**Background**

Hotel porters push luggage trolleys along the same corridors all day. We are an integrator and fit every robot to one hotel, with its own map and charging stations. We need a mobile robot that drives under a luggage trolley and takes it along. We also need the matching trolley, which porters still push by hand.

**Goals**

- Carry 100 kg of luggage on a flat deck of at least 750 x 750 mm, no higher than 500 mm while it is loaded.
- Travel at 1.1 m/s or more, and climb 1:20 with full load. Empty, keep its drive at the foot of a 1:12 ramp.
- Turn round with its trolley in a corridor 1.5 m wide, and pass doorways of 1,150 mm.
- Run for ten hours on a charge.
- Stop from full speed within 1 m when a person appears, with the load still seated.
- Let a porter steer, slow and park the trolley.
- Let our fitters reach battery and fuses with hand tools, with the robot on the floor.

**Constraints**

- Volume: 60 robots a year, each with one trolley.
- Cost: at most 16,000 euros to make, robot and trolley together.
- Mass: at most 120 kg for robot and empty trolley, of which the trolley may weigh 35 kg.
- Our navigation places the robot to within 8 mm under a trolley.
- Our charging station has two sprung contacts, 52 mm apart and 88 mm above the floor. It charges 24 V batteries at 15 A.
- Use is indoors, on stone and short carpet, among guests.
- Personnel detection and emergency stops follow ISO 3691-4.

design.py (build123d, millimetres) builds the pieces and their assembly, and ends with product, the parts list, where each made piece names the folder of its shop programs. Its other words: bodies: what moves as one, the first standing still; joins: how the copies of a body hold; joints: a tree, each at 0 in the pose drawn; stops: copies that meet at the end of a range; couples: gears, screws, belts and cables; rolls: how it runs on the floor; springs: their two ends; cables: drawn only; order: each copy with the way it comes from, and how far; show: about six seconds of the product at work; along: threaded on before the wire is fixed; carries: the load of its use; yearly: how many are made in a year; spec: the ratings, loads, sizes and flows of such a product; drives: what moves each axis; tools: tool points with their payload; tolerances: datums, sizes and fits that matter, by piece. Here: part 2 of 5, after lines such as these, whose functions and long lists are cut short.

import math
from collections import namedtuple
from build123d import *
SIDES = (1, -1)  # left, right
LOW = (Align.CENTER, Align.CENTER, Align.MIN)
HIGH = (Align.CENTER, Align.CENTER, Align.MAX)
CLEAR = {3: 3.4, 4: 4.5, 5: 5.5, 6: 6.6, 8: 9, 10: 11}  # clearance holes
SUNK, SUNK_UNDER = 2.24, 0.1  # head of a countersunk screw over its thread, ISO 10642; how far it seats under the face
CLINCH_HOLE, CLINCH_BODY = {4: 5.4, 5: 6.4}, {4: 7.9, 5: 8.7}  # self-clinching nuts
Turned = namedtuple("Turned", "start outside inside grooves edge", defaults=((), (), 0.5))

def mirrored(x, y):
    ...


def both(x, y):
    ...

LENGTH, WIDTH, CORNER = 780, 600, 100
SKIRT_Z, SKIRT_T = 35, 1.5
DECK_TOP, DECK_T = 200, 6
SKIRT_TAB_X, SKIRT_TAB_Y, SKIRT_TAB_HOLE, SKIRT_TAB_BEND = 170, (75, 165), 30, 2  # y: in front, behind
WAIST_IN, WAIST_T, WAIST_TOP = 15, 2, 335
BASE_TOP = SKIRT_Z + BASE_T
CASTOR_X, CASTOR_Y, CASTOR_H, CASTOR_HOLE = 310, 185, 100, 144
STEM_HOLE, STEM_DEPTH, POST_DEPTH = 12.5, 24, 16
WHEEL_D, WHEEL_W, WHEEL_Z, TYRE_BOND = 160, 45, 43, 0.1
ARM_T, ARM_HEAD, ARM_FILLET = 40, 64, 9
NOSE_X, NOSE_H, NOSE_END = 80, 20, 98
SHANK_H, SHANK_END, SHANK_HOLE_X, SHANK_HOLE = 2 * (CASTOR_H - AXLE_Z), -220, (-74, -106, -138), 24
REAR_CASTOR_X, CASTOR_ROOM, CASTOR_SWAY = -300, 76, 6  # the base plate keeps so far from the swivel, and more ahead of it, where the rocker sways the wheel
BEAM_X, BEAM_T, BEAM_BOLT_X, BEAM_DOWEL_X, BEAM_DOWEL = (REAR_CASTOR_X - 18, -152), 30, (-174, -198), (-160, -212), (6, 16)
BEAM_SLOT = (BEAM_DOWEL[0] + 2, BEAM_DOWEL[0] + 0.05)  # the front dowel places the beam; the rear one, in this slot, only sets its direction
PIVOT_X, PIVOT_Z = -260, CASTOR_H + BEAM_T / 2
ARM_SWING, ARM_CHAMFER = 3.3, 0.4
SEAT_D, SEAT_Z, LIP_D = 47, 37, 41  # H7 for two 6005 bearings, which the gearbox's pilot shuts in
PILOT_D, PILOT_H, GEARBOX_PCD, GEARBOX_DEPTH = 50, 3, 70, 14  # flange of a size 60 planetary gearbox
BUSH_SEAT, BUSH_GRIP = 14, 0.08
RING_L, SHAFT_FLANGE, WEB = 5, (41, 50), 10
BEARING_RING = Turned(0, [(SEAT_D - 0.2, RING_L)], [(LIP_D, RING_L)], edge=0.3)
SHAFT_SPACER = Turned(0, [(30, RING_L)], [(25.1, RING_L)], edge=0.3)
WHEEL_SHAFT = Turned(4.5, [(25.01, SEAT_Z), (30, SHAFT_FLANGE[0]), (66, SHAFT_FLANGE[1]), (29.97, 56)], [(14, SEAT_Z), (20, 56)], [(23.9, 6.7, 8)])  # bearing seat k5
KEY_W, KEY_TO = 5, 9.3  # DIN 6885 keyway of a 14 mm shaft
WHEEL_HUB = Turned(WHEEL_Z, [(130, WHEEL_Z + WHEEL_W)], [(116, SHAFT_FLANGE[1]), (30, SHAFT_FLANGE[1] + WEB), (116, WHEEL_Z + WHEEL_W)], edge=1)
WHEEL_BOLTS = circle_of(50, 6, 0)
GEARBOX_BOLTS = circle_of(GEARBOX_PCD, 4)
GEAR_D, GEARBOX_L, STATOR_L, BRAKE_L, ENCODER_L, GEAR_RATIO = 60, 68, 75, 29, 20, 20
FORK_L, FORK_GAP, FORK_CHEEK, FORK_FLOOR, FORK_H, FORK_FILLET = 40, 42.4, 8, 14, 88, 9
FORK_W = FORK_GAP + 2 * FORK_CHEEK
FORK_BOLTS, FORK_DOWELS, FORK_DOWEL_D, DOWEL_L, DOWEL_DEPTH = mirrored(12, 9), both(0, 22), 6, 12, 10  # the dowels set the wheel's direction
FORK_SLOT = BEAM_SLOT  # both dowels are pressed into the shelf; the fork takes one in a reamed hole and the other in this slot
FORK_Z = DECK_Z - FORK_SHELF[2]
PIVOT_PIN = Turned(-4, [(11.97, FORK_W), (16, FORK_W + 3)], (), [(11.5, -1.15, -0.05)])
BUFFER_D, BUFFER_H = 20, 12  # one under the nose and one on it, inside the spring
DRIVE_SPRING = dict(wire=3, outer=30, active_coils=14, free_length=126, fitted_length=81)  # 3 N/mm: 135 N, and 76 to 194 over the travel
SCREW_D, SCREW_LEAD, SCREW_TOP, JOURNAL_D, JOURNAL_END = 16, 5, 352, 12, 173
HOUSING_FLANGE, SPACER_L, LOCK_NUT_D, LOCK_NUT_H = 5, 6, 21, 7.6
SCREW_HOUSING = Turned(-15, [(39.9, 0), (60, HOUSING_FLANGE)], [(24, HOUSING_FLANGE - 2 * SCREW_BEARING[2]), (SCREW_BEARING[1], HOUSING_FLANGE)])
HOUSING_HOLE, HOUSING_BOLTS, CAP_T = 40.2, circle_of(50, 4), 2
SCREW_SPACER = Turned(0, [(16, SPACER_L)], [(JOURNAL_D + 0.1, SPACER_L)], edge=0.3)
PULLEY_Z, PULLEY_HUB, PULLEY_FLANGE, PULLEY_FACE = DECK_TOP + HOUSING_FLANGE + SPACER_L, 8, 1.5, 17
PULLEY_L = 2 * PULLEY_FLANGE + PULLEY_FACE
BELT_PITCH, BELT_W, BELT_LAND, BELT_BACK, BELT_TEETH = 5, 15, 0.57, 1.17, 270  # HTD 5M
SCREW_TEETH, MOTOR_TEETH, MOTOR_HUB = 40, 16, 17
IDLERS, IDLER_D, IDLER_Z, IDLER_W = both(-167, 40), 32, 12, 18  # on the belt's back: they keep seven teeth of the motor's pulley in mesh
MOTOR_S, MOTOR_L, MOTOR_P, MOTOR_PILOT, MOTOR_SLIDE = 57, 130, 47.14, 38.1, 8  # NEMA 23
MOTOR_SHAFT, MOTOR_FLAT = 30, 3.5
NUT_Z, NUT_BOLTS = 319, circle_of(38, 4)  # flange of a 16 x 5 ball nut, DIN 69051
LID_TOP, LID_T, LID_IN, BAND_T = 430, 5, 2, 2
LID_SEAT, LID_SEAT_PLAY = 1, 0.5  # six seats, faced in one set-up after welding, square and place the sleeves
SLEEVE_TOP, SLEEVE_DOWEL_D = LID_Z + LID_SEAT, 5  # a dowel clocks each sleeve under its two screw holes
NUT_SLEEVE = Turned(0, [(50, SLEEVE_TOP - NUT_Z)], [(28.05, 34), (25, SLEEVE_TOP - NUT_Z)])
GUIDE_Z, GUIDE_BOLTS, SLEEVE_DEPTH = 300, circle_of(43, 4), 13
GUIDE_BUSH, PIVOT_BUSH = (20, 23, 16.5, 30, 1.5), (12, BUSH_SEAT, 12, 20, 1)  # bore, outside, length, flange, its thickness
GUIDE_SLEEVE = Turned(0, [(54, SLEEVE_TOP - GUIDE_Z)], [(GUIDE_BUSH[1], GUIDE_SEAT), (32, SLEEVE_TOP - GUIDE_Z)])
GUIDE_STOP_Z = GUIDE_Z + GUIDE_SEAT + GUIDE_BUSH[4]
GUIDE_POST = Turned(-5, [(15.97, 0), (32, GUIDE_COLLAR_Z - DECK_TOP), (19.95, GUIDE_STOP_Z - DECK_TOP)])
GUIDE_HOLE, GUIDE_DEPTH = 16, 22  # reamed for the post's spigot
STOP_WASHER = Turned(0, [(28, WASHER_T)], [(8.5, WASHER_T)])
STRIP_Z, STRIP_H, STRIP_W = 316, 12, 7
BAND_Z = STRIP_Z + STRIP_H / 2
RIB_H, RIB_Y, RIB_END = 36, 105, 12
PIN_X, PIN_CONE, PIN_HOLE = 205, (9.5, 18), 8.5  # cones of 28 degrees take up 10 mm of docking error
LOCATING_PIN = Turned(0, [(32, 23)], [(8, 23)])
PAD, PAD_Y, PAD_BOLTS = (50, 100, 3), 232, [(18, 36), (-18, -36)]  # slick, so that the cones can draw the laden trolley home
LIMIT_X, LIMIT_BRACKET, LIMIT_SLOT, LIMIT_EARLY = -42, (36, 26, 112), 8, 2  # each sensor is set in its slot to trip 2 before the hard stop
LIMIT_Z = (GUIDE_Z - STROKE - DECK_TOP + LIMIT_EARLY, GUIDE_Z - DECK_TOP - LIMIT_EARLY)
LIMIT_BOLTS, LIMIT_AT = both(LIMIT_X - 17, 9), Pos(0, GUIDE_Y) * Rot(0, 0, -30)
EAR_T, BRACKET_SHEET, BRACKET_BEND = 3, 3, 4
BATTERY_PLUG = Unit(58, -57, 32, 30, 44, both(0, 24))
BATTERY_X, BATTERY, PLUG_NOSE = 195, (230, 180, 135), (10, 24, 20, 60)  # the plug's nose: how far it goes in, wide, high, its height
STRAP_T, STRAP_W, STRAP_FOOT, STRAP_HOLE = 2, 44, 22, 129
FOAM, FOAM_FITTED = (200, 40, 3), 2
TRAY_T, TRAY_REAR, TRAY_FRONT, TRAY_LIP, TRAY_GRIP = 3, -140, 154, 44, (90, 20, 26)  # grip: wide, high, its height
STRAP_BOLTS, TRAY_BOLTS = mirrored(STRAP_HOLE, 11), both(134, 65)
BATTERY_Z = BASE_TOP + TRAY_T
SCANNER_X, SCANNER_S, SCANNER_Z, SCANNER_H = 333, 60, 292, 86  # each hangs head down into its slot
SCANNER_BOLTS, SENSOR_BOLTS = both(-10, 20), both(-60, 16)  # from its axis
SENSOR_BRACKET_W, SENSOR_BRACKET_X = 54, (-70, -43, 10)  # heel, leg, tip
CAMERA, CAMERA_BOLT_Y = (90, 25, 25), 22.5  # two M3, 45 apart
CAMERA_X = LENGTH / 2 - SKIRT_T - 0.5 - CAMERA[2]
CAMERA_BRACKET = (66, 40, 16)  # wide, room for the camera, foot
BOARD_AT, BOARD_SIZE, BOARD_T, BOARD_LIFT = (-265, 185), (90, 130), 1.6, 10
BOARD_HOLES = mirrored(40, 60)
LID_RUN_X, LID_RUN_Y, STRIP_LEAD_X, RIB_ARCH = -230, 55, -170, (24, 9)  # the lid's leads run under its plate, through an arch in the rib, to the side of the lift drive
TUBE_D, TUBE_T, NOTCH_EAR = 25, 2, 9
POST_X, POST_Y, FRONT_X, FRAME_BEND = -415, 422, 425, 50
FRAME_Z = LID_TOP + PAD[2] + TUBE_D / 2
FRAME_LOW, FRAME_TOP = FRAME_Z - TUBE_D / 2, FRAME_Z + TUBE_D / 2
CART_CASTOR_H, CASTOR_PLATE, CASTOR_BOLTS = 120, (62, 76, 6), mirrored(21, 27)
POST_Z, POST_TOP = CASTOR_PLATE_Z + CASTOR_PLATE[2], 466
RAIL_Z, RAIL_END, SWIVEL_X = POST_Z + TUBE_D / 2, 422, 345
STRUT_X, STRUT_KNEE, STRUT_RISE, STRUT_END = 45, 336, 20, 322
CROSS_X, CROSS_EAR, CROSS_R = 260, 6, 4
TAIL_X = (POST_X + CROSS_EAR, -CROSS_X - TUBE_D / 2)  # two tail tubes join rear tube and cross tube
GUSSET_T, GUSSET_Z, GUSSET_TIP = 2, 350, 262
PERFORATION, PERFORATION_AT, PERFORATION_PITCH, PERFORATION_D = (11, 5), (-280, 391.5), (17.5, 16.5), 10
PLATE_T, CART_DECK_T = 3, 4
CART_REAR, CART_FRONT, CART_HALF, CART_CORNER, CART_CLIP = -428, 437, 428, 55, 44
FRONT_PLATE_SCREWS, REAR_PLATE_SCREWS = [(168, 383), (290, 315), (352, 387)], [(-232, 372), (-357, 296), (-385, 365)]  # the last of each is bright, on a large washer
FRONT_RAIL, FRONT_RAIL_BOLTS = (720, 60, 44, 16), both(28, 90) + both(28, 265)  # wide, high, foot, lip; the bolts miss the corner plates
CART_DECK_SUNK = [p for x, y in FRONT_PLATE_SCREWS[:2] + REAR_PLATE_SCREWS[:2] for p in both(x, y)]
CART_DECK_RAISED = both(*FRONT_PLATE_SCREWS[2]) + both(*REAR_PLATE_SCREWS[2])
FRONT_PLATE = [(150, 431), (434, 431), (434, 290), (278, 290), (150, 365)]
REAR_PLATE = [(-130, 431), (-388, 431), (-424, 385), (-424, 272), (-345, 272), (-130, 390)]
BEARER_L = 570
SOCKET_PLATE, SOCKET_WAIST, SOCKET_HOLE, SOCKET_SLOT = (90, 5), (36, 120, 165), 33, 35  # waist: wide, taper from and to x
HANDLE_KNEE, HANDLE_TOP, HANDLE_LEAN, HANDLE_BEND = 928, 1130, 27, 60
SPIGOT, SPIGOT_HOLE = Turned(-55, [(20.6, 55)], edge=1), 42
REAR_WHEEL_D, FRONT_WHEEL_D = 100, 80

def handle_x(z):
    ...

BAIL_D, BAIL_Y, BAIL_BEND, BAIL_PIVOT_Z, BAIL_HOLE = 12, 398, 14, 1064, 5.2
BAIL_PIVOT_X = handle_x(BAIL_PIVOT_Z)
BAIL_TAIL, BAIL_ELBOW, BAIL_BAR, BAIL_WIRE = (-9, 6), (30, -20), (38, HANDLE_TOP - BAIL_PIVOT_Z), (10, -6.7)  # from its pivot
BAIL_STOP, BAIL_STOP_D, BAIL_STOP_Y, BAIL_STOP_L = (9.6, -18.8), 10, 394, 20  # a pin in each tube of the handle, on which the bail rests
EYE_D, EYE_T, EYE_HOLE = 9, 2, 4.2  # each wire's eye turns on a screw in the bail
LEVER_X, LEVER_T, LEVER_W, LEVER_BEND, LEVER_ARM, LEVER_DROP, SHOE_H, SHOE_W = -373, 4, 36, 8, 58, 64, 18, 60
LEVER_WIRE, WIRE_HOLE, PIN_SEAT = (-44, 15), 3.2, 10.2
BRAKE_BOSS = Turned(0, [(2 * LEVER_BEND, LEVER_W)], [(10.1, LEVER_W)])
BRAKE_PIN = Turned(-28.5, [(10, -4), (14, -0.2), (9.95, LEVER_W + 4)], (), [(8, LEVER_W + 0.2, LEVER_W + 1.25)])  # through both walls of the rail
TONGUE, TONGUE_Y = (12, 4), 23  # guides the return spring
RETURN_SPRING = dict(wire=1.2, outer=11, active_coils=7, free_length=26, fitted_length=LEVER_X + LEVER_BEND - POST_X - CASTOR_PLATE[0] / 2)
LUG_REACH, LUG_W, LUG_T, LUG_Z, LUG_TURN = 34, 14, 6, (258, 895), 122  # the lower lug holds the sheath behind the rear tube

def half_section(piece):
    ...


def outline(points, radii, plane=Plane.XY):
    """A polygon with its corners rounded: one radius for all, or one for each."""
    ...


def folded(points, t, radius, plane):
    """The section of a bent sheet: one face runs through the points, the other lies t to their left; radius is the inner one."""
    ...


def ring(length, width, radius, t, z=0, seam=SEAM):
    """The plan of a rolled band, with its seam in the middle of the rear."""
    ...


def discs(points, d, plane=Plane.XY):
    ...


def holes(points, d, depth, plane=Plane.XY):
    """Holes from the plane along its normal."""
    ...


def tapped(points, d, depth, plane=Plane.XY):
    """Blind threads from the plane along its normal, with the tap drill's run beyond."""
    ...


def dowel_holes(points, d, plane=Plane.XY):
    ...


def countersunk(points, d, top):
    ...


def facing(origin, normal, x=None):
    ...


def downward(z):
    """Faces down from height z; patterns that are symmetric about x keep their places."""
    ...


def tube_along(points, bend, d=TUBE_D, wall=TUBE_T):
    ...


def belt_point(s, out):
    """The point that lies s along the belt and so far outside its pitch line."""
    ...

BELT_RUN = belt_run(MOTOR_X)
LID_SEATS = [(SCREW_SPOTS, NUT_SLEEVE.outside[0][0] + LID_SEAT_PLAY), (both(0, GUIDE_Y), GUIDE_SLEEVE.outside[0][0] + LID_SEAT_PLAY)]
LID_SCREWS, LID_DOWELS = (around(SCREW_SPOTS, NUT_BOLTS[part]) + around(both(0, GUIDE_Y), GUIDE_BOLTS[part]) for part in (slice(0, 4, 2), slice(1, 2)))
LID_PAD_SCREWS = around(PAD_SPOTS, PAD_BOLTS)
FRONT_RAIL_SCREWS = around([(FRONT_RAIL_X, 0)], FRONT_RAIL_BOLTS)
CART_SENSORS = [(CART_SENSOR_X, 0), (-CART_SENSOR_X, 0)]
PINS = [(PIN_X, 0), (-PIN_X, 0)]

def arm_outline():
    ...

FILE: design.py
def make_swing_arm():
    lead_ins = [(PILOT_D / 2, 0), (SEAT_D / 2, PILOT_H)]
    with BuildPart() as arm:
        extrude(arm_outline(), amount=ARM_T)
        holes([(0, 0)], LIP_D, ARM_T)
        holes([(0, 0)], SEAT_D, SEAT_Z)
        holes([(0, 0)], PILOT_D, PILOT_H)
        holes([(x, 0) for x in SHANK_HOLE_X], SHANK_HOLE, ARM_T)
        mouths = arm.edges().filter_by(GeomType.CIRCLE).filter_by(lambda e: e.is_closed and (e.radius, e.center().Z) in lead_ins)
        chamfer(mouths, ARM_CHAMFER)
        tapped(GEARBOX_BOLTS, 5, GEARBOX_DEPTH)
        holes([(NOSE_X, ARM_T / 2)], 6, NOSE_H, Plane.XZ.offset(-NOSE_H / 2))  # M6 for the buffers and M8 for the beam go through, so that one arm serves either side
        holes([(x, ARM_T / 2) for x in BEAM_BOLT_X], 8, SHANK_H, Plane.XZ.offset(-SHANK_H / 2))
        for s in SIDES:
            dowel_holes([(x, 0) for x in BEAM_DOWEL_X], BEAM_DOWEL[0], facing((0, s * SHANK_H / 2, ARM_T / 2), (0, -s, 0)))
    return arm.part


def make_castor_beam():
    with BuildPart() as beam:
        with Locations((BEAM_X[0], 0, 0)):
            Box(BEAM_X[1] - BEAM_X[0], ARM_T, BEAM_T, align=(Align.MIN, Align.CENTER, Align.MIN))
        holes([(PIVOT_X, PIVOT_Z - CASTOR_H)], BUSH_SEAT, ARM_T, Plane.XZ.offset(-ARM_T / 2))
        chamfer(beam.edges().filter_by(GeomType.CIRCLE), ARM_CHAMFER)
        holes([(x, 0) for x in BEAM_BOLT_X], CLEAR[8], BEAM_T)
        dowel_holes([(BEAM_DOWEL_X[0], 0)], BEAM_DOWEL[0])
        with BuildSketch(), Locations((BEAM_DOWEL_X[1], 0)):
            SlotOverall(*BEAM_SLOT)
        extrude(amount=DOWEL_DEPTH, mode=Mode.SUBTRACT)
        chamfer(beam.edges(Select.LAST).group_by(Axis.Z)[0], ARM_CHAMFER)
        holes([(REAR_CASTOR_X, 0)], 12, BEAM_T)  # M12 for the castor's stem
    return beam.part


def coil_spring(wire, outer, fitted_length, **_):
    with BuildPart() as spring:
        Cylinder(outer / 2, fitted_length, align=LOW)
        holes([(0, 0)], outer - 2 * wire, fitted_length)
    return spring.part


def make_drive_spring():
    return coil_spring(**DRIVE_SPRING)


def fork_outline():
    half = [(FORK_W / 2, 0), (FORK_W / 2, FORK_H), (FORK_GAP / 2, FORK_H), (FORK_GAP / 2, FORK_FLOOR)]
    radii = [1, 2, 2, FORK_FILLET]
    return outline(half + [(-y, z) for y, z in half[::-1]], radii + radii[::-1], Plane.YZ)


def make_pivot_fork():
    with BuildPart() as fork:
        extrude(fork_outline(), amount=FORK_L / 2, both=True)
        holes([(0, FORK_Z - PIVOT_Z)], PIVOT_BUSH[0], FORK_W, Plane.XZ.offset(-FORK_W / 2))
        chamfer(fork.edges().filter_by(GeomType.CIRCLE).filter_by(lambda e: e.is_closed and abs(e.center().Y) > FORK_GAP / 2 + 1), ARM_CHAMFER)
        holes(FORK_BOLTS, 6, FORK_FLOOR)
        dowel_holes(FORK_DOWELS[:1], FORK_DOWEL_D)
        with BuildSketch(), Locations(FORK_DOWELS[1]):
            SlotOverall(*FORK_SLOT, rotation=90)
        extrude(amount=DOWEL_DEPTH, mode=Mode.SUBTRACT)
        chamfer(fork.edges(Select.LAST).group_by(Axis.Z)[0], ARM_CHAMFER)
    return fork.part


def make_pivot_pin():
    with BuildPart() as pin:
        revolve(half_section(PIVOT_PIN), Axis.Z)
    return pin.part


def make_bearing_ring():
    with BuildPart() as spacer:
        revolve(half_section(BEARING_RING), Axis.Z)
    return spacer.part


def make_shaft_spacer():
    with BuildPart() as spacer:
        revolve(half_section(SHAFT_SPACER), Axis.Z)
    return spacer.part


def make_wheel_shaft():
    with BuildPart() as shaft:
        revolve(half_section(WHEEL_SHAFT), Axis.Z)
        Box(KEY_TO, KEY_W, SEAT_Z + 1, align=(Align.MIN, Align.CENTER, Align.MIN), mode=Mode.SUBTRACT)
        holes(WHEEL_BOLTS, 6, SHAFT_FLANGE[1] - SHAFT_FLANGE[0], Plane.XY.offset(SHAFT_FLANGE[0]))
    return shaft.part


def make_wheel_hub():
    with BuildPart() as hub:
        revolve(half_section(WHEEL_HUB), Axis.Z)
        holes(WHEEL_BOLTS, CLEAR[6], WHEEL_W, Plane.XY.offset(WHEEL_Z))
    return hub.part


# ======== Lift
def make_screw_housing():
    with BuildPart() as housing:
        revolve(half_section(SCREW_HOUSING), Axis.Z)
        holes(HOUSING_BOLTS, CLEAR[4], SCREW_HOUSING.outside[-1][1])
    return housing.part


def make_bearing_cap():
    with BuildPart() as cap:
        Cylinder(SCREW_HOUSING.outside[-1][0] / 2, CAP_T, align=LOW)
        holes([(0, 0)], SCREW_HOUSING.inside[0][0], CAP_T)
        holes(HOUSING_BOLTS, CLEAR[4], CAP_T)
    return cap.part


def make_screw_spacer():
    with BuildPart() as spacer:
        revolve(half_section(SCREW_SPACER), Axis.Z)
    return spacer.part


def sleeve_head(bolts, top):
    """Two threads and, between them, the dowel's hole."""
    flipped = [(x, -y) for x, y in bolts]
    tapped(flipped[::2], 5, SLEEVE_DEPTH, downward(top))
    dowel_holes(flipped[1:2], SLEEVE_DOWEL_D, downward(top))


def make_nut_sleeve():
    with BuildPart() as sleeve:
        revolve(half_section(NUT_SLEEVE), Axis.Z)
        tapped(NUT_BOLTS, 5, SLEEVE_DEPTH)
        sleeve_head(NUT_BOLTS, SLEEVE_TOP - NUT_Z)
    return sleeve.part


def make_guide_sleeve():
    with BuildPart() as sleeve:
        revolve(half_section(GUIDE_SLEEVE), Axis.Z)
        sleeve_head(GUIDE_BOLTS, SLEEVE_TOP - GUIDE_Z)
    return sleeve.part


def make_guide_post():
    with BuildPart() as post:
        revolve(half_section(GUIDE_POST), Axis.Z)
        tapped([(0, 0)], 8, GUIDE_DEPTH, Plane.XY.offset(GUIDE_POST.start))
        tapped([(0, 0)], 8, POST_DEPTH, downward(GUIDE_STOP_Z - DECK_TOP))
    return post.part


def make_stop_washer():
    with BuildPart() as washer:
        revolve(half_section(STOP_WASHER), Axis.Z)
    return washer.part


def make_limit_bracket():
    wide, foot, leg = LIMIT_BRACKET
    with BuildPart() as bracket:
        extrude(folded([(-foot, 0), (0, 0), (0, leg)], BRACKET_SHEET, BRACKET_BEND, Plane.XZ), amount=wide / 2, both=True)
        holes([(x - LIMIT_X, y) for x, y in LIMIT_BOLTS], CLEAR[4], BRACKET_SHEET)
        with BuildSketch(Plane.YZ):
            with Locations(*[(0, z) for z in LIMIT_Z]):
                SlotCenterToCenter(LIMIT_SLOT, 8.4, rotation=90)
        extrude(amount=-BRACKET_SHEET, mode=Mode.SUBTRACT)
    return bracket.part


def make_lid_plate():
    inset = LID_IN + BAND_T
    with BuildPart() as plate:
        with BuildSketch():
            RectangleRounded(LENGTH - 2 * inset, WIDTH - 2 * inset, CORNER - inset)
        extrude(amount=LID_T)
        holes(PINS, PIN_HOLE, LID_T)
        holes(CART_SENSORS, 12, LID_T)  # M12 x 1
        holes(LID_PAD_SCREWS, 3, LID_T)
        for spots, d in LID_SEATS:
            holes(spots, d, LID_SEAT)
        holes(LID_SCREWS + LID_DOWELS, CLEAR[5], LID_T)
    return plate.part


def make_lid_band():
    with BuildPart() as band:
        extrude(ring(LENGTH - 2 * LID_IN, WIDTH - 2 * LID_IN, CORNER - LID_IN, BAND_T), amount=LID_TOP - BAND_Z)
    return band.part


def make_lid_rib():
    with BuildPart() as rib:
        Box(2 * CROSS_X - LID_T, RIB_H, LID_T, align=(Align.CENTER, Align.MAX, Align.MIN))
        with BuildSketch():
            with Locations((LID_RUN_X, 0)):
                RectangleRounded(RIB_ARCH[0], 2 * RIB_ARCH[1], 4)
        extrude(amount=LID_T, mode=Mode.SUBTRACT)
    return rib.part


def make_cross_rib():
    end = WIDTH / 2 - LID_IN - BAND_T
    half = [(end, 0), (end, -RIB_END), (RIB_Y + 20, -RIB_H)]
    with BuildPart() as rib:
        extrude(outline(half + [(-x, z) for x, z in half[::-1]], [0, 0, 20, 20, 0, 0]), amount=LID_T)
    return rib.part


def make_locating_pin():
    (d, high), (draw_in, cone) = LOCATING_PIN.outside[0], PIN_CONE
    with BuildPart() as pin:
        revolve(half_section(LOCATING_PIN), Axis.Z)
        revolve(outline([(d / 2, high - cone), (d / 2, high), (d / 2 - draw_in, high)], 0, Plane.XZ), Axis.Z, mode=Mode.SUBTRACT)
    return pin.part


def make_lid_pad():
    with BuildPart() as pad:
        with BuildSketch():
            RectangleRounded(*PAD[:2], 8)
        extrude(amount=PAD[2])
        countersunk(PAD_BOLTS, 3, PAD[2])
    return pad.part


# ======== Electrics
def make_battery_tray():
    (length, width, _), (grip_w, grip_h, grip_z) = BATTERY, TRAY_GRIP
    with BuildPart() as tray:
        extrude(folded([(TRAY_REAR, 0), (TRAY_FRONT, 0), (TRAY_FRONT, TRAY_LIP)], TRAY_T, BRACKET_BEND, Plane.XZ), amount=width / 2, both=True)
        with BuildSketch():  # its tail passes the plug
            with Locations(*both(-length / 2 - width / 2, STRAP_W / 2 + width / 2)):
                RectangleRounded(width, width, 4)
        extrude(amount=TRAY_T, mode=Mode.SUBTRACT)
        with BuildSketch(Plane.YZ.offset(TRAY_FRONT)):
            with Locations((0, grip_z)):
                SlotOverall(grip_w, grip_h)
        extrude(amount=-TRAY_T, mode=Mode.SUBTRACT)
        holes(STRAP_BOLTS + TRAY_BOLTS, CLEAR[4], TRAY_T)
        with Locations(*STRAP_BOLTS):  # countersunk from below
            Cone(SUNK * 2 + SUNK_UNDER, 0, SUNK * 2 + SUNK_UNDER, align=LOW, mode=Mode.SUBTRACT)
    return tray.part


def make_battery_strap():
    half, high = BATTERY[0] / 2 + 1, BATTERY[2] + FOAM_FITTED
    points = [(-half - STRAP_FOOT, 0), (-half, 0), (-half, high), (half, high), (half, 0), (half + STRAP_FOOT, 0)]
    with BuildPart() as strap:
        extrude(folded(points, STRAP_T, STRAP_T, Plane.XZ), amount=STRAP_W / 2, both=True)
        holes(STRAP_BOLTS, CLINCH_HOLE[4], STRAP_T)
    return strap.part


def make_sensor_bracket():
    t, high, (heel, leg, tip) = BRACKET_SHEET, SCANNER_Z - DECK_TOP, SENSOR_BRACKET_X
    with BuildPart() as bracket:
        extrude(folded([(heel, 0), (leg, 0), (leg, high), (tip, high)], t, BRACKET_BEND, Plane.XZ), amount=SENSOR_BRACKET_W / 2, both=True)
        holes(SENSOR_BOLTS, CLEAR[4], t)
        holes(SCANNER_BOLTS, CLEAR[4], t, Plane.XY.offset(high))
    return bracket.part


def make_camera_bracket():
    (wide, room, foot), deep = CAMERA_BRACKET, LENGTH / 2 - SKIRT_T - CAMERA_X
    half = [(deep, -room / 2 - foot), (deep, -room / 2), (0, -room / 2)]
    with BuildPart() as bracket:
        extrude(folded(half + [(x, -z) for x, z in half[::-1]], SKIRT_T, SKIRT_TAB_BEND, Plane.XZ), amount=wide / 2, both=True)
        holes([(s * CAMERA_BOLT_Y, 0) for s in SIDES], CLEAR[3], SKIRT_T, Plane.YZ.offset(-SKIRT_T))
        holes([(0, 0)], 16, SKIRT_T, Plane.YZ.offset(-SKIRT_T))  # the camera's plug
    return bracket.part


def make_control_board():
    with BuildPart() as board:
        with BuildSketch():
            Rectangle(*BOARD_SIZE)
        extrude(amount=BOARD_T)
        holes(BOARD_HOLES, 3.2, BOARD_T)
    return board.part


# ======== Trolley
FRAME_PATH = [(POST_X + NOTCH_EAR, -POST_Y, 0), (FRONT_X, -POST_Y, 0), (FRONT_X, POST_Y, 0), (POST_X + NOTCH_EAR, POST_Y, 0)]
STRUT_PATH = [(STRUT_X, 0, RAIL_Z + NOTCH_EAR), (STRUT_X, 0, STRUT_KNEE), (STRUT_END, 0, STRUT_KNEE + (STRUT_END - STRUT_X) * math.tan(math.radians(STRUT_RISE)))]
HANDLE_HALF = [(POST_X, -POST_Y, POST_TOP), (POST_X, -POST_Y, HANDLE_KNEE), (handle_x(HANDLE_TOP), -POST_Y, HANDLE_TOP)]
HANDLE_PATH = HANDLE_HALF + [(x, -y, z) for x, y, z in HANDLE_HALF[::-1]]
BAIL_HALF = [(x, -BAIL_Y, z) for x, z in (BAIL_TAIL, BAIL_ELBOW, BAIL_BAR)]
BAIL_PATH = BAIL_HALF + [(x, -y, z) for x, y, z in BAIL_HALF[::-1]]


def make_trolley_frame():
    with BuildPart() as frame:
        add(tube_along(FRAME_PATH, FRAME_BEND))
        holes(both(POST_X, POST_Y), TUBE_D, 2 * TUBE_D, Plane.XY.offset(-TUBE_D))  # notched for the posts
    return frame.part


def make_rear_tube():
    with BuildPart() as tube:
        add(tube_along([(0, NOTCH_EAR - POST_Y, 0), (0, POST_Y - NOTCH_EAR, 0)], 0))
        holes(both(0, POST_Y), TUBE_D, 2 * TUBE_D, Plane.XY.offset(-TUBE_D))  # notched for the posts
        holes([(s * POST_Y, 0) for s in SIDES], TUBE_D, TUBE_D, Plane.YZ)  # and, at the front, for the frame
    return tube.part


def square_tube(plane):
    with BuildSketch(plane) as section:
        RectangleRounded(TUBE_D, TUBE_D, CROSS_R)
        RectangleRounded(TUBE_D - 2 * TUBE_T, TUBE_D - 2 * TUBE_T, CROSS_R - TUBE_T, mode=Mode.SUBTRACT)
    return section.sketch


def make_cross_tube():
    with BuildPart() as tube:
        extrude(square_tube(Plane.XZ), amount=POST_Y - CROSS_EAR, both=True)
        holes([(s * POST_Y, 0) for s in SIDES], TUBE_D, 2 * TUBE_D, Plane.YZ.offset(-TUBE_D))
    return tube.part


def make_tail_tube():
    with BuildPart() as tube:
        extrude(square_tube(Plane.YZ.offset(TAIL_X[0])), amount=TAIL_X[1] - TAIL_X[0])
        holes([(POST_X, 0)], TUBE_D, 2 * TUBE_D, Plane.XZ.offset(-TUBE_D))  # notched for the rear tube
    return tube.part


def make_trolley_post():
    with BuildPart() as post:
        add(tube_along([(0, 0, 0), (0, 0, POST_TOP - POST_Z)], 0))
        holes([(0, POST_TOP - SPIGOT_HOLE - POST_Z)], CLEAR[6], TUBE_D / 2, Plane.YZ.offset(-TUBE_D / 2))
    return post.part


def make_low_rail():
    with BuildPart() as rail:
        add(tube_along([(POST_X + NOTCH_EAR, 0, 0), (RAIL_END, 0, 0)], 0))
        holes([(POST_X, 0)], TUBE_D, 2 * TUBE_D, Plane.XY.offset(-TUBE_D))
        holes([(LEVER_X, 0)], PIN_SEAT, 2 * TUBE_D, Plane.XZ.offset(-TUBE_D))
    return rail.part


def make_strut():
    with BuildPart() as strut:
        add(tube_along(STRUT_PATH, FRAME_BEND))
        holes([(0, RAIL_Z), (0, FRAME_Z)], TUBE_D, FRONT_X, Plane.YZ)  # notched for rail and frame
    return strut.part

def make_gusset():
    rise, outer = math.radians(STRUT_RISE), FRAME_BEND + TUBE_D / 2
    knee = (STRUT_X + FRAME_BEND, STRUT_KNEE - FRAME_BEND * math.tan(math.pi / 4 - rise / 2))  # middle of the strut's bend
    on_bend = lambda angle: (knee[0] - outer * math.cos(angle), knee[1] + outer * math.sin(angle))
    first, last = math.asin((GUSSET_Z - knee[1]) / outer), math.pi / 2 - rise
    tip = on_bend(last)[1] + (GUSSET_TIP - on_bend(last)[0]) * math.tan(rise)
    rear = POST_X + TUBE_D / 2
    with BuildPart() as gusset:
        with BuildSketch():
            with BuildLine():
                Polyline(on_bend(last), (GUSSET_TIP, tip), (GUSSET_TIP, FRAME_LOW), (rear, FRAME_LOW), (rear, GUSSET_Z), on_bend(first))
                ThreePointArc(on_bend(first), on_bend((first + last) / 2), on_bend(last))
            make_face()
            with Locations(PERFORATION_AT):
                with GridLocations(*PERFORATION_PITCH, *PERFORATION):
                    Circle(PERFORATION_D / 2, mode=Mode.SUBTRACT)
        extrude(amount=GUSSET_T / 2, both=True)
    return gusset.part


def make_rear_panel():
    with BuildPart() as panel:
        Box(2 * POST_Y - TUBE_D, FRAME_LOW - GUSSET_Z, GUSSET_T)
    return panel.part


def make_front_corner_plate():
    with BuildPart() as plate:
        extrude(outline(FRONT_PLATE, [3, FRAME_BEND + 9, 3, 20, 10]), amount=PLATE_T)
        holes(FRONT_PLATE_SCREWS, CLINCH_HOLE[5], PLATE_T)
    return plate.part


def make_rear_corner_plate():
    with BuildPart() as plate:
        extrude(outline(REAR_PLATE, [3, 3, 3, 3, 20, 10]), amount=PLATE_T)
        holes(REAR_PLATE_SCREWS, CLINCH_HOLE[5], PLATE_T)
    return plate.part


def make_deck_bearer():
    with BuildPart() as bearer:
        with BuildSketch():
            RectangleRounded(TUBE_D - 2 * CROSS_R - 1, BEARER_L, 3)
        extrude(amount=PLATE_T)
    return bearer.part


def make_socket_plate():
    (width, thick), (waist, narrow_x, wide_x) = SOCKET_PLATE, SOCKET_WAIST
    quarter = [(CROSS_X - TUBE_D / 2, width / 2), (wide_x, width / 2), (narrow_x, waist / 2)]
    half = quarter + [(-x, y) for x, y in quarter[::-1]]
    with BuildPart() as plate:
        with BuildSketch():
            add(outline(half + [(x, -y) for x, y in half[::-1]], [0, 20, 20, 20, 20, 0] * 2))
            with Locations(PINS[0]):
                Circle(SOCKET_HOLE / 2, mode=Mode.SUBTRACT)
            with Locations(PINS[1]):
                SlotOverall(SOCKET_SLOT, SOCKET_HOLE, mode=Mode.SUBTRACT)
        extrude(amount=thick)
    return plate.part


def make_trolley_deck():
    half = [(CART_FRONT, CART_HALF), (CART_REAR + CART_CLIP, CART_HALF), (CART_REAR, CART_HALF - CART_CLIP)]
    with BuildPart() as deck:
        extrude(outline(half + [(x, -y) for x, y in half[::-1]], [CART_CORNER, 3, 3, 3, 3, CART_CORNER]), amount=CART_DECK_T)
        countersunk(CART_DECK_SUNK, 5, CART_DECK_T)
        holes(CART_DECK_RAISED, CLEAR[5], CART_DECK_T)
        holes(FRONT_RAIL_SCREWS, CLINCH_HOLE[5], CART_DECK_T)
    return deck.part


def make_front_rail():
    wide, high, foot, lip = FRONT_RAIL
    with BuildPart() as rail:
        extrude(folded([(lip, high), (0, high), (0, 0), (foot, 0)], BRACKET_SHEET, BRACKET_BEND, Plane.XZ), amount=wide / 2, both=True)
        fillet(rail.edges().filter_by(Axis.Z).filter_by(lambda e: e.center().X > BRACKET_BEND), 6)  # corners of lip and foot
        holes(FRONT_RAIL_BOLTS, CLEAR[5], BRACKET_SHEET)
    return rail.part


def make_front_castor_plate():
    with BuildPart() as plate:
        with BuildSketch():
            RectangleRounded(*CASTOR_PLATE[:2], 10)
        extrude(amount=CASTOR_PLATE[2])
        holes(CASTOR_BOLTS, 6, CASTOR_PLATE[2])
    return plate.part


def make_rear_castor_plate():
    with BuildPart() as plate:
        add(make_front_castor_plate())
        with Locations((CASTOR_PLATE[0] / 2, -TONGUE_Y, 0)):
            Box(*TONGUE, CASTOR_PLATE[2], align=(Align.MIN, Align.CENTER, Align.MIN))
    return plate.part


def make_cable_lug():
    with BuildPart() as lug:
        with BuildSketch():
            with Locations((LUG_REACH / 2, 0)):
                Rectangle(LUG_REACH, LUG_W)
            with Locations((LUG_REACH, 0)):
                Circle(LUG_W / 2)
            Circle(TUBE_D / 2, mode=Mode.SUBTRACT)
        extrude(amount=LUG_T)
        holes([(LUG_REACH, 0)], 6, LUG_T)  # M6 for the adjuster
    return lug.part


def make_handle():
    with BuildPart() as handle:
        add(tube_along(HANDLE_PATH, HANDLE_BEND))
        holes([(s * POST_Y, POST_TOP + SPIGOT_HOLE) for s in SIDES], CLEAR[6], TUBE_D / 2, Plane.YZ.offset(POST_X - TUBE_D / 2))
        holes([(BAIL_PIVOT_X, BAIL_PIVOT_Z)], BAIL_HOLE, 2 * (POST_Y + TUBE_D), Plane.XZ.offset(-POST_Y - TUBE_D))
        for s in SIDES:
            holes([(0, 0)], BAIL_STOP_D + 0.2, TUBE_D / 2, facing((BAIL_PIVOT_X + BAIL_STOP[0], s * (POST_Y - TUBE_D / 2), BAIL_PIVOT_Z + BAIL_STOP[1]), (0, s, 0)))
    return handle.part


def make_bail_stop():
    with BuildPart() as pin:
        Cylinder(BAIL_STOP_D / 2, BAIL_STOP_L, align=LOW)
    return pin.part


def make_handle_spigot():
    with BuildPart() as spigot:
        revolve(half_section(SPIGOT), Axis.Z)
        holes([(0, s * SPIGOT_HOLE) for s in SIDES], 6, TUBE_D, Plane.YZ.offset(-TUBE_D / 2))
    return spigot.part


def make_brake_bail():
    with BuildPart() as bail:
        add(tube_along(BAIL_PATH, BAIL_BEND, BAIL_D, 0))
        holes([(0, 0)], BAIL_HOLE, 2 * POST_Y, Plane.XZ.offset(-POST_Y))
        holes([BAIL_WIRE], EYE_HOLE, 2 * POST_Y, Plane.XZ.offset(-POST_Y))
    return bail.part


def brake_lever(side):
    """About its pin; y = 0 is the edge next to the rail, and the shoe reaches out under the rail to the tyre."""
    points = [(-LEVER_ARM, POST_Z - RAIL_Z), (-LEVER_ARM, LEVER_BEND), (LEVER_BEND, LEVER_BEND), (LEVER_BEND, -LEVER_DROP)]
    with BuildPart() as lever:
        extrude(folded(points, LEVER_T, LEVER_BEND, Plane.XZ), amount=side * LEVER_W)
        with BuildSketch(Plane.YZ.offset(LEVER_BEND)):
            with Locations((side * (SHOE_W / 2 - LEVER_W), SHOE_H / 2 - LEVER_DROP)):
                Rectangle(SHOE_W, SHOE_H)
        extrude(amount=LEVER_T)
        holes([(LEVER_WIRE[0], -side * LEVER_WIRE[1])], WIRE_HOLE, LEVER_T, Plane.XY.offset(LEVER_BEND))
    return lever.part


def make_left_brake_lever():
    return brake_lever(1)


def make_right_brake_lever():
    return brake_lever(-1)


def make_brake_boss():
    with BuildPart() as boss:
        revolve(half_section(BRAKE_BOSS), Axis.Z)
    return boss.part


def make_brake_pin():
    with BuildPart() as pin:
        revolve(half_section(BRAKE_PIN), Axis.Z)
    return pin.part


def make_return_spring():
    return coil_spring(**RETURN_SPRING)


# ======== Bought parts
def screw(head, d, length):
    """A cap, button, countersunk or set screw with its hexagon socket."""
    with BuildPart() as bolt:
        top = 0
        Cylinder(d / 2, length, align=HIGH)
        chamfer(bolt.edges().sort_by(Axis.Z)[0], min(0.12 * d, 0.6))
        if head == "cap":
            top = d
            Cylinder({3: 5.5, 4: 7, 5: 8.5, 6: 10, 8: 13, 10: 16}[d] / 2, top, align=LOW)
            chamfer(bolt.edges().sort_by(Axis.Z)[-1], 0.1 * d)
        elif head == "button":
            top, r = 0.55 * d, {3: 5.7, 4: 7.6, 5: 9.5, 6: 10.5, 8: 14}[d] / 2
            revolve(outline([(0, 0), (r, 0), (r, 0.15 * top), (0.9 * r, 0.4 * top), (0.42 * r, top), (0, top)], 0, Plane.XZ), Axis.Z)
        elif head == "sunk":
            Cone(d / 2, SUNK * d / 2, (SUNK - 1) * d / 2, align=HIGH)
        with BuildSketch(Plane.XY.offset(top)):
            RegularPolygon(d * (0.4 if head == "cap" else 0.3), 6, major_radius=False)
        extrude(amount=-0.4 * d, mode=Mode.SUBTRACT)
    return bolt.part


def nut(d, flats, high):
    with BuildPart() as hexagon:
        with BuildSketch():
            RegularPolygon(flats / 2, 6, major_radius=False)
        extrude(amount=high)
        holes([(0, 0)], d, high)
    return hexagon.part


def sleeve_of(bore, outside, high):
    with BuildPart() as sleeve:
        Cylinder(outside / 2, high, align=LOW)
        holes([(0, 0)], bore, high)
    return sleeve.part


def stack(*steps, start=0, bore=0):
    """A round part from (diameter, up to z) steps."""
    with BuildPart() as part:
        revolve(half_section(Turned(start, steps, [(bore, steps[-1][1])] if bore else (), edge=0.3)), Axis.Z)
    return part.part


def bearing_rings(bore, outside, width):
    split = bore + 0.32 * (outside - bore)
    return stack((split, width), bore=bore), stack((outside, width), bore=split + 0.5)


def flanged_bush(bore, outside, length, flange, thick):
    return stack((outside + BUSH_GRIP, 0), (flange, thick), start=thick - length, bore=bore)


def dowel(d, length=DOWEL_L):
    with BuildPart() as pin:
        Cylinder(d / 2, length, align=LOW)
        chamfer(pin.edges().filter_by(GeomType.CIRCLE), 0.1 * d)
    return pin.part


def clinch_nut(d):
    return stack((CLINCH_HOLE[d], 0), (CLINCH_BODY[d], 2), start=-0.9, bore=d)


def circlip(groove, thick, back, lug, gap):
    """DIN 471, on the floor of its groove."""
    with BuildPart() as clip:
        with BuildSketch():
            with Locations((0, 0.2 * back)):
                Circle(groove / 2 + 0.8 * back)
            with Locations((0, -0.3 * groove)):
                Rectangle(3 * gap, groove, align=(Align.CENTER, Align.MAX))
            Circle(groove / 2 + lug, mode=Mode.INTERSECT)
            Circle(groove / 2, mode=Mode.SUBTRACT)
            Rectangle(gap, groove, align=(Align.CENTER, Align.MAX), mode=Mode.SUBTRACT)
        extrude(amount=thick)
    return clip.part


def make_brake_clip():
    with BuildPart() as clip:
        add(sleeve_of(8, 16, 1))
        Box(16, 6.6, 1, align=(Align.MIN, Align.CENTER, Align.MIN), mode=Mode.SUBTRACT)
    return clip.part


def make_rivet():
    with BuildPart() as rivet:
        half = [(0, 2.4), (2.2, 1.8), (3.5, 0), (2, 0)]
        revolve(outline(half + [(r, -2 * WAIST_T - z) for r, z in half[::-1]], 0, Plane.XZ), Axis.Z)
    return rivet.part


# A castor: wheel, tread width, height, offset, room in the fork, head thickness
Castor = namedtuple("Castor", "d width high offset hub top")
ROBOT_CASTOR, FRONT_CASTOR, REAR_CASTOR = Castor(75, 32, CASTOR_H, 30, 36, 5), Castor(FRONT_WHEEL_D, 28, CART_CASTOR_H, 34, 32, 12), Castor(REAR_WHEEL_D, 32, CART_CASTOR_H, 0, 36, 0)
CASTOR_SHEET, CASTOR_HEAD, CASTOR_AXLE = 2.5, 44, 8
PEDAL_AT, PEDAL, PEDAL_SWING = (-12, -26), (68, 26, 3), 22.4  # trodden down, it locks wheel and swivel of a parked trolley


def castor_top_plate():
    with BuildPart() as plate:
        with BuildSketch():
            RectangleRounded(CASTOR_PLATE[0] - 2, CASTOR_PLATE[1] - 6, 7)
        extrude(amount=-CASTOR_SHEET)
        holes(CASTOR_BOLTS, CLEAR[6], CASTOR_SHEET, downward(0))
    return plate.part


def castor_head(castor, stem):
    with BuildPart() as head:
        Cylinder(CASTOR_HEAD / 2, castor.top, align=HIGH)
        Cylinder(6, castor.top + CASTOR_SHEET + 2.4, align=HIGH)
        with Locations((0, 0, -castor.top - CASTOR_SHEET - 0.4)):
            Cylinder(8.5, 2, align=HIGH)  # the king pin's riveted end
        if stem:
            Cylinder(6, stem, align=LOW)
            chamfer(head.edges().sort_by(Axis.Z)[-1], 1)
        else:
            add(castor_top_plate())
    return head.part


def castor_fork(castor):
    """The wheel trails towards -x; without an offset it is a fixed bracket."""
    top, axle = -castor.top - 0.2 * bool(castor.offset), (-castor.offset, castor.d / 2 - castor.high)
    back, toe = (0.7 * CASTOR_HEAD, 11) if castor.offset else (50, 14)
    with BuildPart() as fork:
        if castor.offset:
            with BuildSketch(Plane.XY.offset(top)):
                Circle(CASTOR_HEAD / 2)
                Rectangle(back, castor.hub + 2 * CASTOR_SHEET)
                Circle(6.1, mode=Mode.SUBTRACT)
            extrude(amount=-CASTOR_SHEET)
        else:
            add(castor_top_plate())
        for s in SIDES:
            plane = Plane.XZ.offset(s * (castor.hub + CASTOR_SHEET) / 2)
            leg = [(-back / 2, top), (back / 2, top), (axle[0] + toe, axle[1] - 11), (axle[0] - toe - castor.offset / 4, axle[1] - 11)]
            extrude(outline(leg, [0, 0, 8, 8], plane), amount=CASTOR_SHEET / 2, both=True)
            extrude(discs([axle], 13, plane.offset(s * 2)), amount=2, both=True)  # the axle's heads
        extrude(discs([axle], CASTOR_AXLE, Plane.XZ), amount=castor.hub / 2, both=True)
    return fork.part


def make_locking_fork():
    with BuildPart() as fork:
        add(castor_fork(FRONT_CASTOR))
        extrude(discs([PEDAL_AT], 5, Plane.XZ), amount=FRONT_CASTOR.hub / 2, both=True)
    return fork.part


def make_castor_pedal():
    # Its over-centre catch and the swivel's teeth are inside the castor
    (x, z), (length, width, thick) = PEDAL_AT, PEDAL
    with BuildPart() as pedal:
        with BuildSketch(Plane.XZ):
            with Locations(PEDAL_AT):
                Circle(5)
                Rectangle(length, thick, align=(Align.MAX, Align.CENTER))
            with Locations((x - 6, z)):  # its heel rests under the fork's crown
                Rectangle(thick, -z - FRONT_CASTOR.top - 0.2 - CASTOR_SHEET, align=(Align.MAX, Align.MIN))
        extrude(amount=width / 2, both=True)
        holes([PEDAL_AT], 5.1, width, Plane.XZ.offset(-width / 2))
    return pedal.part


def castor_wheel(castor):
    with BuildPart() as wheel:
        with Locations(Location((-castor.offset, 0, castor.d / 2 - castor.high), (90, 0, 0))):
            Cylinder(castor.d / 2, castor.width)
            fillet(wheel.edges().filter_by(GeomType.CIRCLE), castor.width * 0.22)
            Cylinder(castor.d * 0.39, castor.width, mode=Mode.SUBTRACT)
            Cylinder(castor.d * 0.39, castor.width - 3)  # thread guard
            Cylinder(CASTOR_AXLE * 1.15, castor.hub - 0.4)
            Cylinder(CASTOR_AXLE / 2 + 0.1, castor.hub, mode=Mode.SUBTRACT)
    return wheel.part


def make_tyre():
    with BuildPart() as tyre:
        with Locations((0, 0, WHEEL_Z)):
            Cylinder(WHEEL_D / 2, WHEEL_W, align=LOW)
        fillet(tyre.edges().filter_by(GeomType.CIRCLE), 5)
        holes([(0, 0)], WHEEL_HUB.outside[0][0] + TYRE_BOND, WHEEL_Z + WHEEL_W)
    return tyre.part


STATOR_END = -GEARBOX_L - STATOR_L
BRAKE_END = STATOR_END - BRAKE_L
DRIVE_PLUG_Z, BRAKE_PLUG_Z, ENCODER_PLUG_Z = STATOR_END + 13, STATOR_END - BRAKE_L / 2, BRAKE_END - ENCODER_L / 2
PLUG_OUT, ENCODER_PLUG_Y = GEAR_D / 2 + 8, 8


def make_drive_gearbox():
    with BuildPart() as gearbox:
        with BuildSketch():
            RectangleRounded(GEAR_D, GEAR_D, 4)
        extrude(amount=-8)
        Cylinder(GEAR_D / 2 - 0.1, GEARBOX_L, align=HIGH)
        Cylinder(PILOT_D / 2 - 0.02, PILOT_H, align=LOW)
        holes(GEARBOX_BOLTS, CLEAR[5], 8, downward(0))
        holes([(0, 0)], 17.1, 10, downward(PILOT_H))
        holes([(0, 0)], 48, GEARBOX_L - 12, downward(-7))  # the ring gear's room
        holes([(0, 0)], 8.1, GEARBOX_L, downward(0))
    return gearbox.part


def make_drive_output():
    with BuildPart() as output:
        add(stack((47, -7.2), (17, PILOT_H), (13.98, PILOT_H + 30), start=-40))  # planet carrier and shaft
        with Locations((0, 0, PILOT_H + 4)):
            Box(9, KEY_W - 0.04, 23, align=(Align.MIN, Align.CENTER, Align.MIN))
    return output.part


def make_drive_stator():
    with BuildPart() as stator:
        add(stack((GEAR_D - 0.2, -GEARBOX_L), start=STATOR_END, bore=8.1))
        holes([(0, 0)], 31, STATOR_L - 20, Plane.XY.offset(STATOR_END + 10))
        with Locations((-GEAR_D / 2 + 2, 0, DRIVE_PLUG_Z)):
            Box(10, 18, 18, align=(Align.MAX, Align.CENTER, Align.CENTER))
    return stator.part


def make_drive_rotor():
    return stack((8, STATOR_END + 10.2), (30, -GEARBOX_L - 10.2), (8, -GEARBOX_L + 6), (12, -40.3), start=BRAKE_END - 10)


def make_drive_brake():
    with BuildPart() as brake:
        add(stack((56, STATOR_END), start=BRAKE_END, bore=8.1))
        extrude(discs([(0, BRAKE_PLUG_Z)], 12, Plane.YZ.offset(-PLUG_OUT)), amount=16)
    return brake.part


def make_drive_encoder():
    with BuildPart() as encoder:
        add(stack((52, BRAKE_END), start=BRAKE_END - ENCODER_L))
        holes([(0, 0)], 8.1, 11, downward(BRAKE_END))
        extrude(discs([(s * ENCODER_PLUG_Y, ENCODER_PLUG_Z) for s in SIDES], 12, Plane.YZ.offset(-PLUG_OUT)), amount=18)
    return encoder.part


def make_buffer():
    return stack((6, 0), (BUFFER_D, BUFFER_H), start=-9)


def make_ball_screw():
    with BuildPart() as spindle:
        add(stack((JOURNAL_D, PULLEY_Z + PULLEY_L), (SCREW_D, SCREW_TOP), start=JOURNAL_END))
        with Locations((0, 0, PULLEY_Z + 3)):
            Box(7.5, 3.96, PULLEY_L - 6, align=(Align.MIN, Align.CENTER, Align.MIN))  # key
    return spindle.part


def make_screw_lock_nut():
    with BuildPart() as lock_nut:
        add(stack((LOCK_NUT_D, LOCK_NUT_H), bore=JOURNAL_D))
        with PolarLocations(LOCK_NUT_D / 2, 4):
            Box(3, 3, 2 * LOCK_NUT_H, mode=Mode.SUBTRACT)
    return lock_nut.part


def make_ball_nut():
    with BuildPart() as ball_nut:
        add(stack((48, 0), (28, 32), start=-10, bore=SCREW_D))
        Box(48, 40, 90, mode=Mode.INTERSECT)
        holes(NUT_BOLTS + [(19, 0), (-19, 0)], CLEAR[5], 10, downward(0))
    return ball_nut.part


def pulley(teeth, bore, flange):
    tip = teeth * BELT_PITCH / math.tau - BELT_LAND
    with BuildPart() as wheel:
        with BuildSketch(Plane.XY.offset(PULLEY_FLANGE)):
            Circle(tip)
            with PolarLocations(tip, teeth):
                Polygon((0.5, 1.75), (-2.15, 1.1), (-2.15, -1.1), (0.5, -1.75), align=None, mode=Mode.SUBTRACT)
        extrude(amount=PULLEY_FACE)
        with Locations((0, 0, 0), (0, 0, PULLEY_L - PULLEY_FLANGE)):
            Cylinder(flange / 2, PULLEY_FLANGE, align=LOW)
        holes([(0, 0)], bore, PULLEY_L)
    return wheel.part


def make_screw_pulley():
    with BuildPart() as wheel:
        add(pulley(SCREW_TEETH, JOURNAL_D, 70))
        Box(7.8, 4, PULLEY_L, align=(Align.MIN, Align.CENTER, Align.MIN), mode=Mode.SUBTRACT)  # DIN 6885 keyway
    return wheel.part


SET_SCREWS = [Rot(0, 0, angle) for angle in (90, 180)]  # each bears on a flat of the motor's shaft


def make_motor_pulley():
    with BuildPart() as wheel:
        add(sleeve_of(8, MOTOR_HUB, PULLEY_HUB))
        with Locations((0, 0, PULLEY_HUB)):
            add(pulley(MOTOR_TEETH, 8, 28))
        for way in SET_SCREWS:
            holes([(0, PULLEY_HUB / 2)], 4, MOTOR_HUB, Plane(way * Plane.YZ.location))
    return wheel.part


def make_idler_stud():
    with BuildPart() as stud:
        add(stack((8, 0), (10, IDLER_Z + IDLER_W + 0.2), (16, IDLER_Z + IDLER_W + 2), start=-17))
        with BuildSketch():
            RegularPolygon(7, 6, major_radius=False)
        extrude(amount=IDLER_Z - 0.2)
    return stud.part


def make_lift_belt():
    tooth = [(-1.45, 0), (-0.8, 1.9), (0.8, 1.9), (1.45, 0)]
    inside = [(*belt_point(k * BELT_PITCH + u, -BELT_LAND - depth), 0) for k in range(BELT_TEETH) for u, depth in tooth]
    arcs = [[(x + (r + BELT_BACK) * math.cos(t), y + (r + BELT_BACK) * math.sin(t)) for t in (a, (a + b) / 2, b)] for x, y, r, a, b, _ in BELT_RUN]
    with BuildPart() as belt:
        with BuildLine() as back:
            for arc, following in zip(arcs, arcs[1:] + arcs[:1]):
                ThreePointArc(*arc)
                Line(arc[2], following[0])
        extrude(Face(back.wire(), [Wire.make_polygon(inside)]), amount=BELT_W, dir=(0, 0, 1))
    return belt.part


def make_lift_motor():
    with BuildPart() as motor:
        with BuildSketch():
            RectangleRounded(MOTOR_S, MOTOR_S, 5)
        extrude(amount=-85)
        Cylinder(28, MOTOR_L - 18, align=HIGH)  # brake
        Cylinder(25, MOTOR_L, align=HIGH)  # encoder
        Cylinder(MOTOR_PILOT / 2, 1.6, align=LOW)
        holes(mirrored(MOTOR_P / 2, MOTOR_P / 2), 5, 12, downward(0))
        holes([(0, 0)], 8.1, MOTOR_L - 8, downward(1.6))
        holes([(0, 0)], 29, 60, downward(-12))
    return motor.part


def make_lift_rotor():
    with BuildPart() as rotor:
        add(stack((8, -71.8), (28, -12.2), (8, MOTOR_SHAFT), start=12 - MOTOR_L))
        with Locations(*[way * Pos(MOTOR_FLAT, 0, MOTOR_SHAFT) for way in SET_SCREWS]):
            Box(2, 8, 24, align=(Align.MIN, Align.CENTER, Align.MAX), mode=Mode.SUBTRACT)
    return rotor.part


def make_light_strip():
    with BuildPart() as strip:
        extrude(ring(LENGTH, WIDTH, CORNER, STRIP_W, seam=0), amount=STRIP_H)
        extrude(ring(LENGTH - 2 * LID_IN, WIDTH - 2 * LID_IN, CORNER - LID_IN, BAND_T, BAND_Z - STRIP_Z, 0), amount=STRIP_H, mode=Mode.SUBTRACT)
    return strip.part


def boxed(unit, fins=0, posts=(), ports=()):
    """A unit's case on its ears, with cooling fins, plugs or terminals on its top, and plugs at its ends."""
    with BuildPart() as case:
        with BuildSketch():
            RectangleRounded(unit.length, unit.width, 4)
        extrude(amount=unit.height - 5 * bool(posts))
        with BuildSketch():
            with Locations(*unit.holes):
                RectangleRounded(18, 18, 4)
        extrude(amount=EAR_T)
        holes(unit.holes, CLEAR[4], EAR_T)
        if posts:
            extrude(discs(posts, 10), amount=unit.height)
        for end, y, z in ports:
            with Locations((end * unit.length / 2, y, z)):
                Box(2 * PORT_OUT, 14, 10)
        if fins:
            with Locations((0, 0, unit.height)):
                with GridLocations(0, (unit.width - 8) / fins, 1, fins):
                    Box(unit.length, 5, 8, align=HIGH, mode=Mode.SUBTRACT)
    return case.part


def in_rows(pitch, *rows):
    """Terminals by their names, in rows from left to right, each from rear to front."""
    return {name: (pitch[0] * (j - (len(row) - 1) / 2), pitch[1] * ((len(rows) - 1) / 2 - k)) for k, row in enumerate(rows) for j, name in enumerate(row) if name}


DRIVER_POSTS = in_rows((25, 26), ("plus", "minus", "left motor", ""), ("lift power", "charge minus", "", "left encoder"), ("lift bus", "can", "", ""),
                       ("sto", "logic", "", "right encoder"), ("resistor", "logic minus", "right motor", ""))
LIFT_POSTS = in_rows((20, 26), ("sto", "bus", "low", "high"), ("power", "motor", "encoder", ""))
CONVERTER_POSTS = in_rows((26, 0), ("out", "plus", "minus"))
SAFETY_POSTS = in_rows((22, 20), ("rear stop", "contactor 1", "contactor 2", "computer"), ("reset", "brakes", "left encoder", "right encoder"), ("rear scanner", "supply", "wheel sto", "front stop"),
                       ("left flank", "lift sto", "", "front scanner"), ("", "right flank", "", "pilot"))
SHORTING_POSTS = in_rows((18, 28), ("sto", "driver"), ("coil", "motor"))
DIODE_POSTS = in_rows((13, 18), ("pad plus", "out", "minus"), ("pad minus", "sense", "socket"))
RELAY_POSTS = in_rows((13, 18), ("release", "safety", "left"), ("", "lift", "right"))
FUSE_POSTS = in_rows((20, 14), ("", "logic out"), ("release out", "logic in"), ("charge out", "charge in"))
MAIN_POSTS, PLUG_POSTS = in_rows((0, 40), ("in",), ("out",)), in_rows((20, 8), ("minus",), ("", "data"), ("plus",))
CONTACTOR_POSTS, RESISTOR_POSTS = in_rows((24, 20), ("out", "in"), ("coil",)), in_rows((26, 0), ("a", "b"))
PORTS, PORT_OUT = {"serial": (-1, 45, 36), "supply": (-1, 27, 36), "antenna": (-1, 9, 36), "can": (-1, -9, 36), "rear scanner": (-1, -27, 36), "safety": (-1, -45, 36),
                   "front scanner": (1, 28, 32), "camera": (1, -22, 32), "battery": (1, -42, 32)}, 8


def with_posts(unit, posts):
    return boxed(unit, posts=list(posts.values()))


def make_battery():
    deep, wide, high, z = PLUG_NOSE
    with BuildPart() as battery:
        Box(*BATTERY, align=LOW)
        fillet(battery.edges().filter_by(Axis.Z), 6)
        fillet(battery.edges().group_by(Axis.Z)[-1], 3)
        with Locations((-BATTERY[0] / 2, BATTERY_PLUG.y, z - BATTERY_Z)):  # its contacts lie deep in this socket
            Box(2 * deep, wide + 0.6, high + 0.6, mode=Mode.SUBTRACT)
    return battery.part


def make_battery_plug():
    deep, wide, high, z = PLUG_NOSE
    with BuildPart() as plug:
        add(with_posts(BATTERY_PLUG, PLUG_POSTS))
        with Locations((0, 0, z - BASE_TOP)):
            Box(BATTERY_X - BATTERY[0] / 2 + deep - BATTERY_PLUG.x, wide, high, align=(Align.MIN, Align.CENTER, Align.CENTER))
        chamfer(plug.edges().group_by(Axis.X)[-1], 3)
    return plug.part


def make_scanner():
    with BuildPart() as scanner:
        with BuildSketch():
            RectangleRounded(SCANNER_S, SCANNER_S, 6)
        extrude(amount=SCANNER_H - 30)
        with Locations((0, 0, SCANNER_H - 30)):
            Cone(27, 23, 30, align=LOW)
        fillet(scanner.edges().sort_by(Axis.Z)[-1], 3)
        holes(SCANNER_BOLTS, 4, 9)
    return scanner.part


def make_camera():
    wide, high, deep = CAMERA
    with BuildPart() as camera:
        with BuildSketch(Plane.YZ):
            RectangleRounded(wide, high, 10)
        extrude(amount=deep)
        holes([(s * CAMERA_BOLT_Y, 0) for s in SIDES], 3, 4, Plane.YZ)
        holes([(y, 0) for y in (-33, -12, 17, 33)], 11, 1.5, Plane.YZ.offset(deep - 1.5))  # imagers and projector
    return camera.part


def make_stop_body():
    with BuildPart() as body:
        add(stack((22, 0), (29.5, 11), start=-13))
        holes([(0, 0)], 18.3, 6, downward(11))
    return body.part


def make_stop_head():
    with BuildPart() as head:
        add(stack((18, 20), start=10))
        with Locations((0, 0, 20)):
            Cylinder(20, 17, align=LOW)
        fillet(head.edges().sort_by(Axis.Z)[-1], 9.5)
    return head.part


def make_stop_contacts():
    with BuildPart() as contacts:
        with Locations((0, 0, -13)):
            Box(29.5, 29.5, 6, align=HIGH)
            with GridLocations(0, 10, 1, 2):
                Box(38, 9.6, 34, align=HIGH)
    return contacts.part


def make_isolator():
    with BuildPart() as isolator:
        with BuildSketch():
            RectangleRounded(48, 48, 8)
        extrude(amount=-38)
        extrude(discs(both(0, 13), 10), amount=-46)
        Cylinder(11, 10, align=LOW)
        holes([(0, 0)], 12.1, 10)
        holes([(0, 0)], 17, 4.1)  # the key's pin turns in here
        Box(3.4, 17, 10, align=LOW, mode=Mode.SUBTRACT)
    return isolator.part
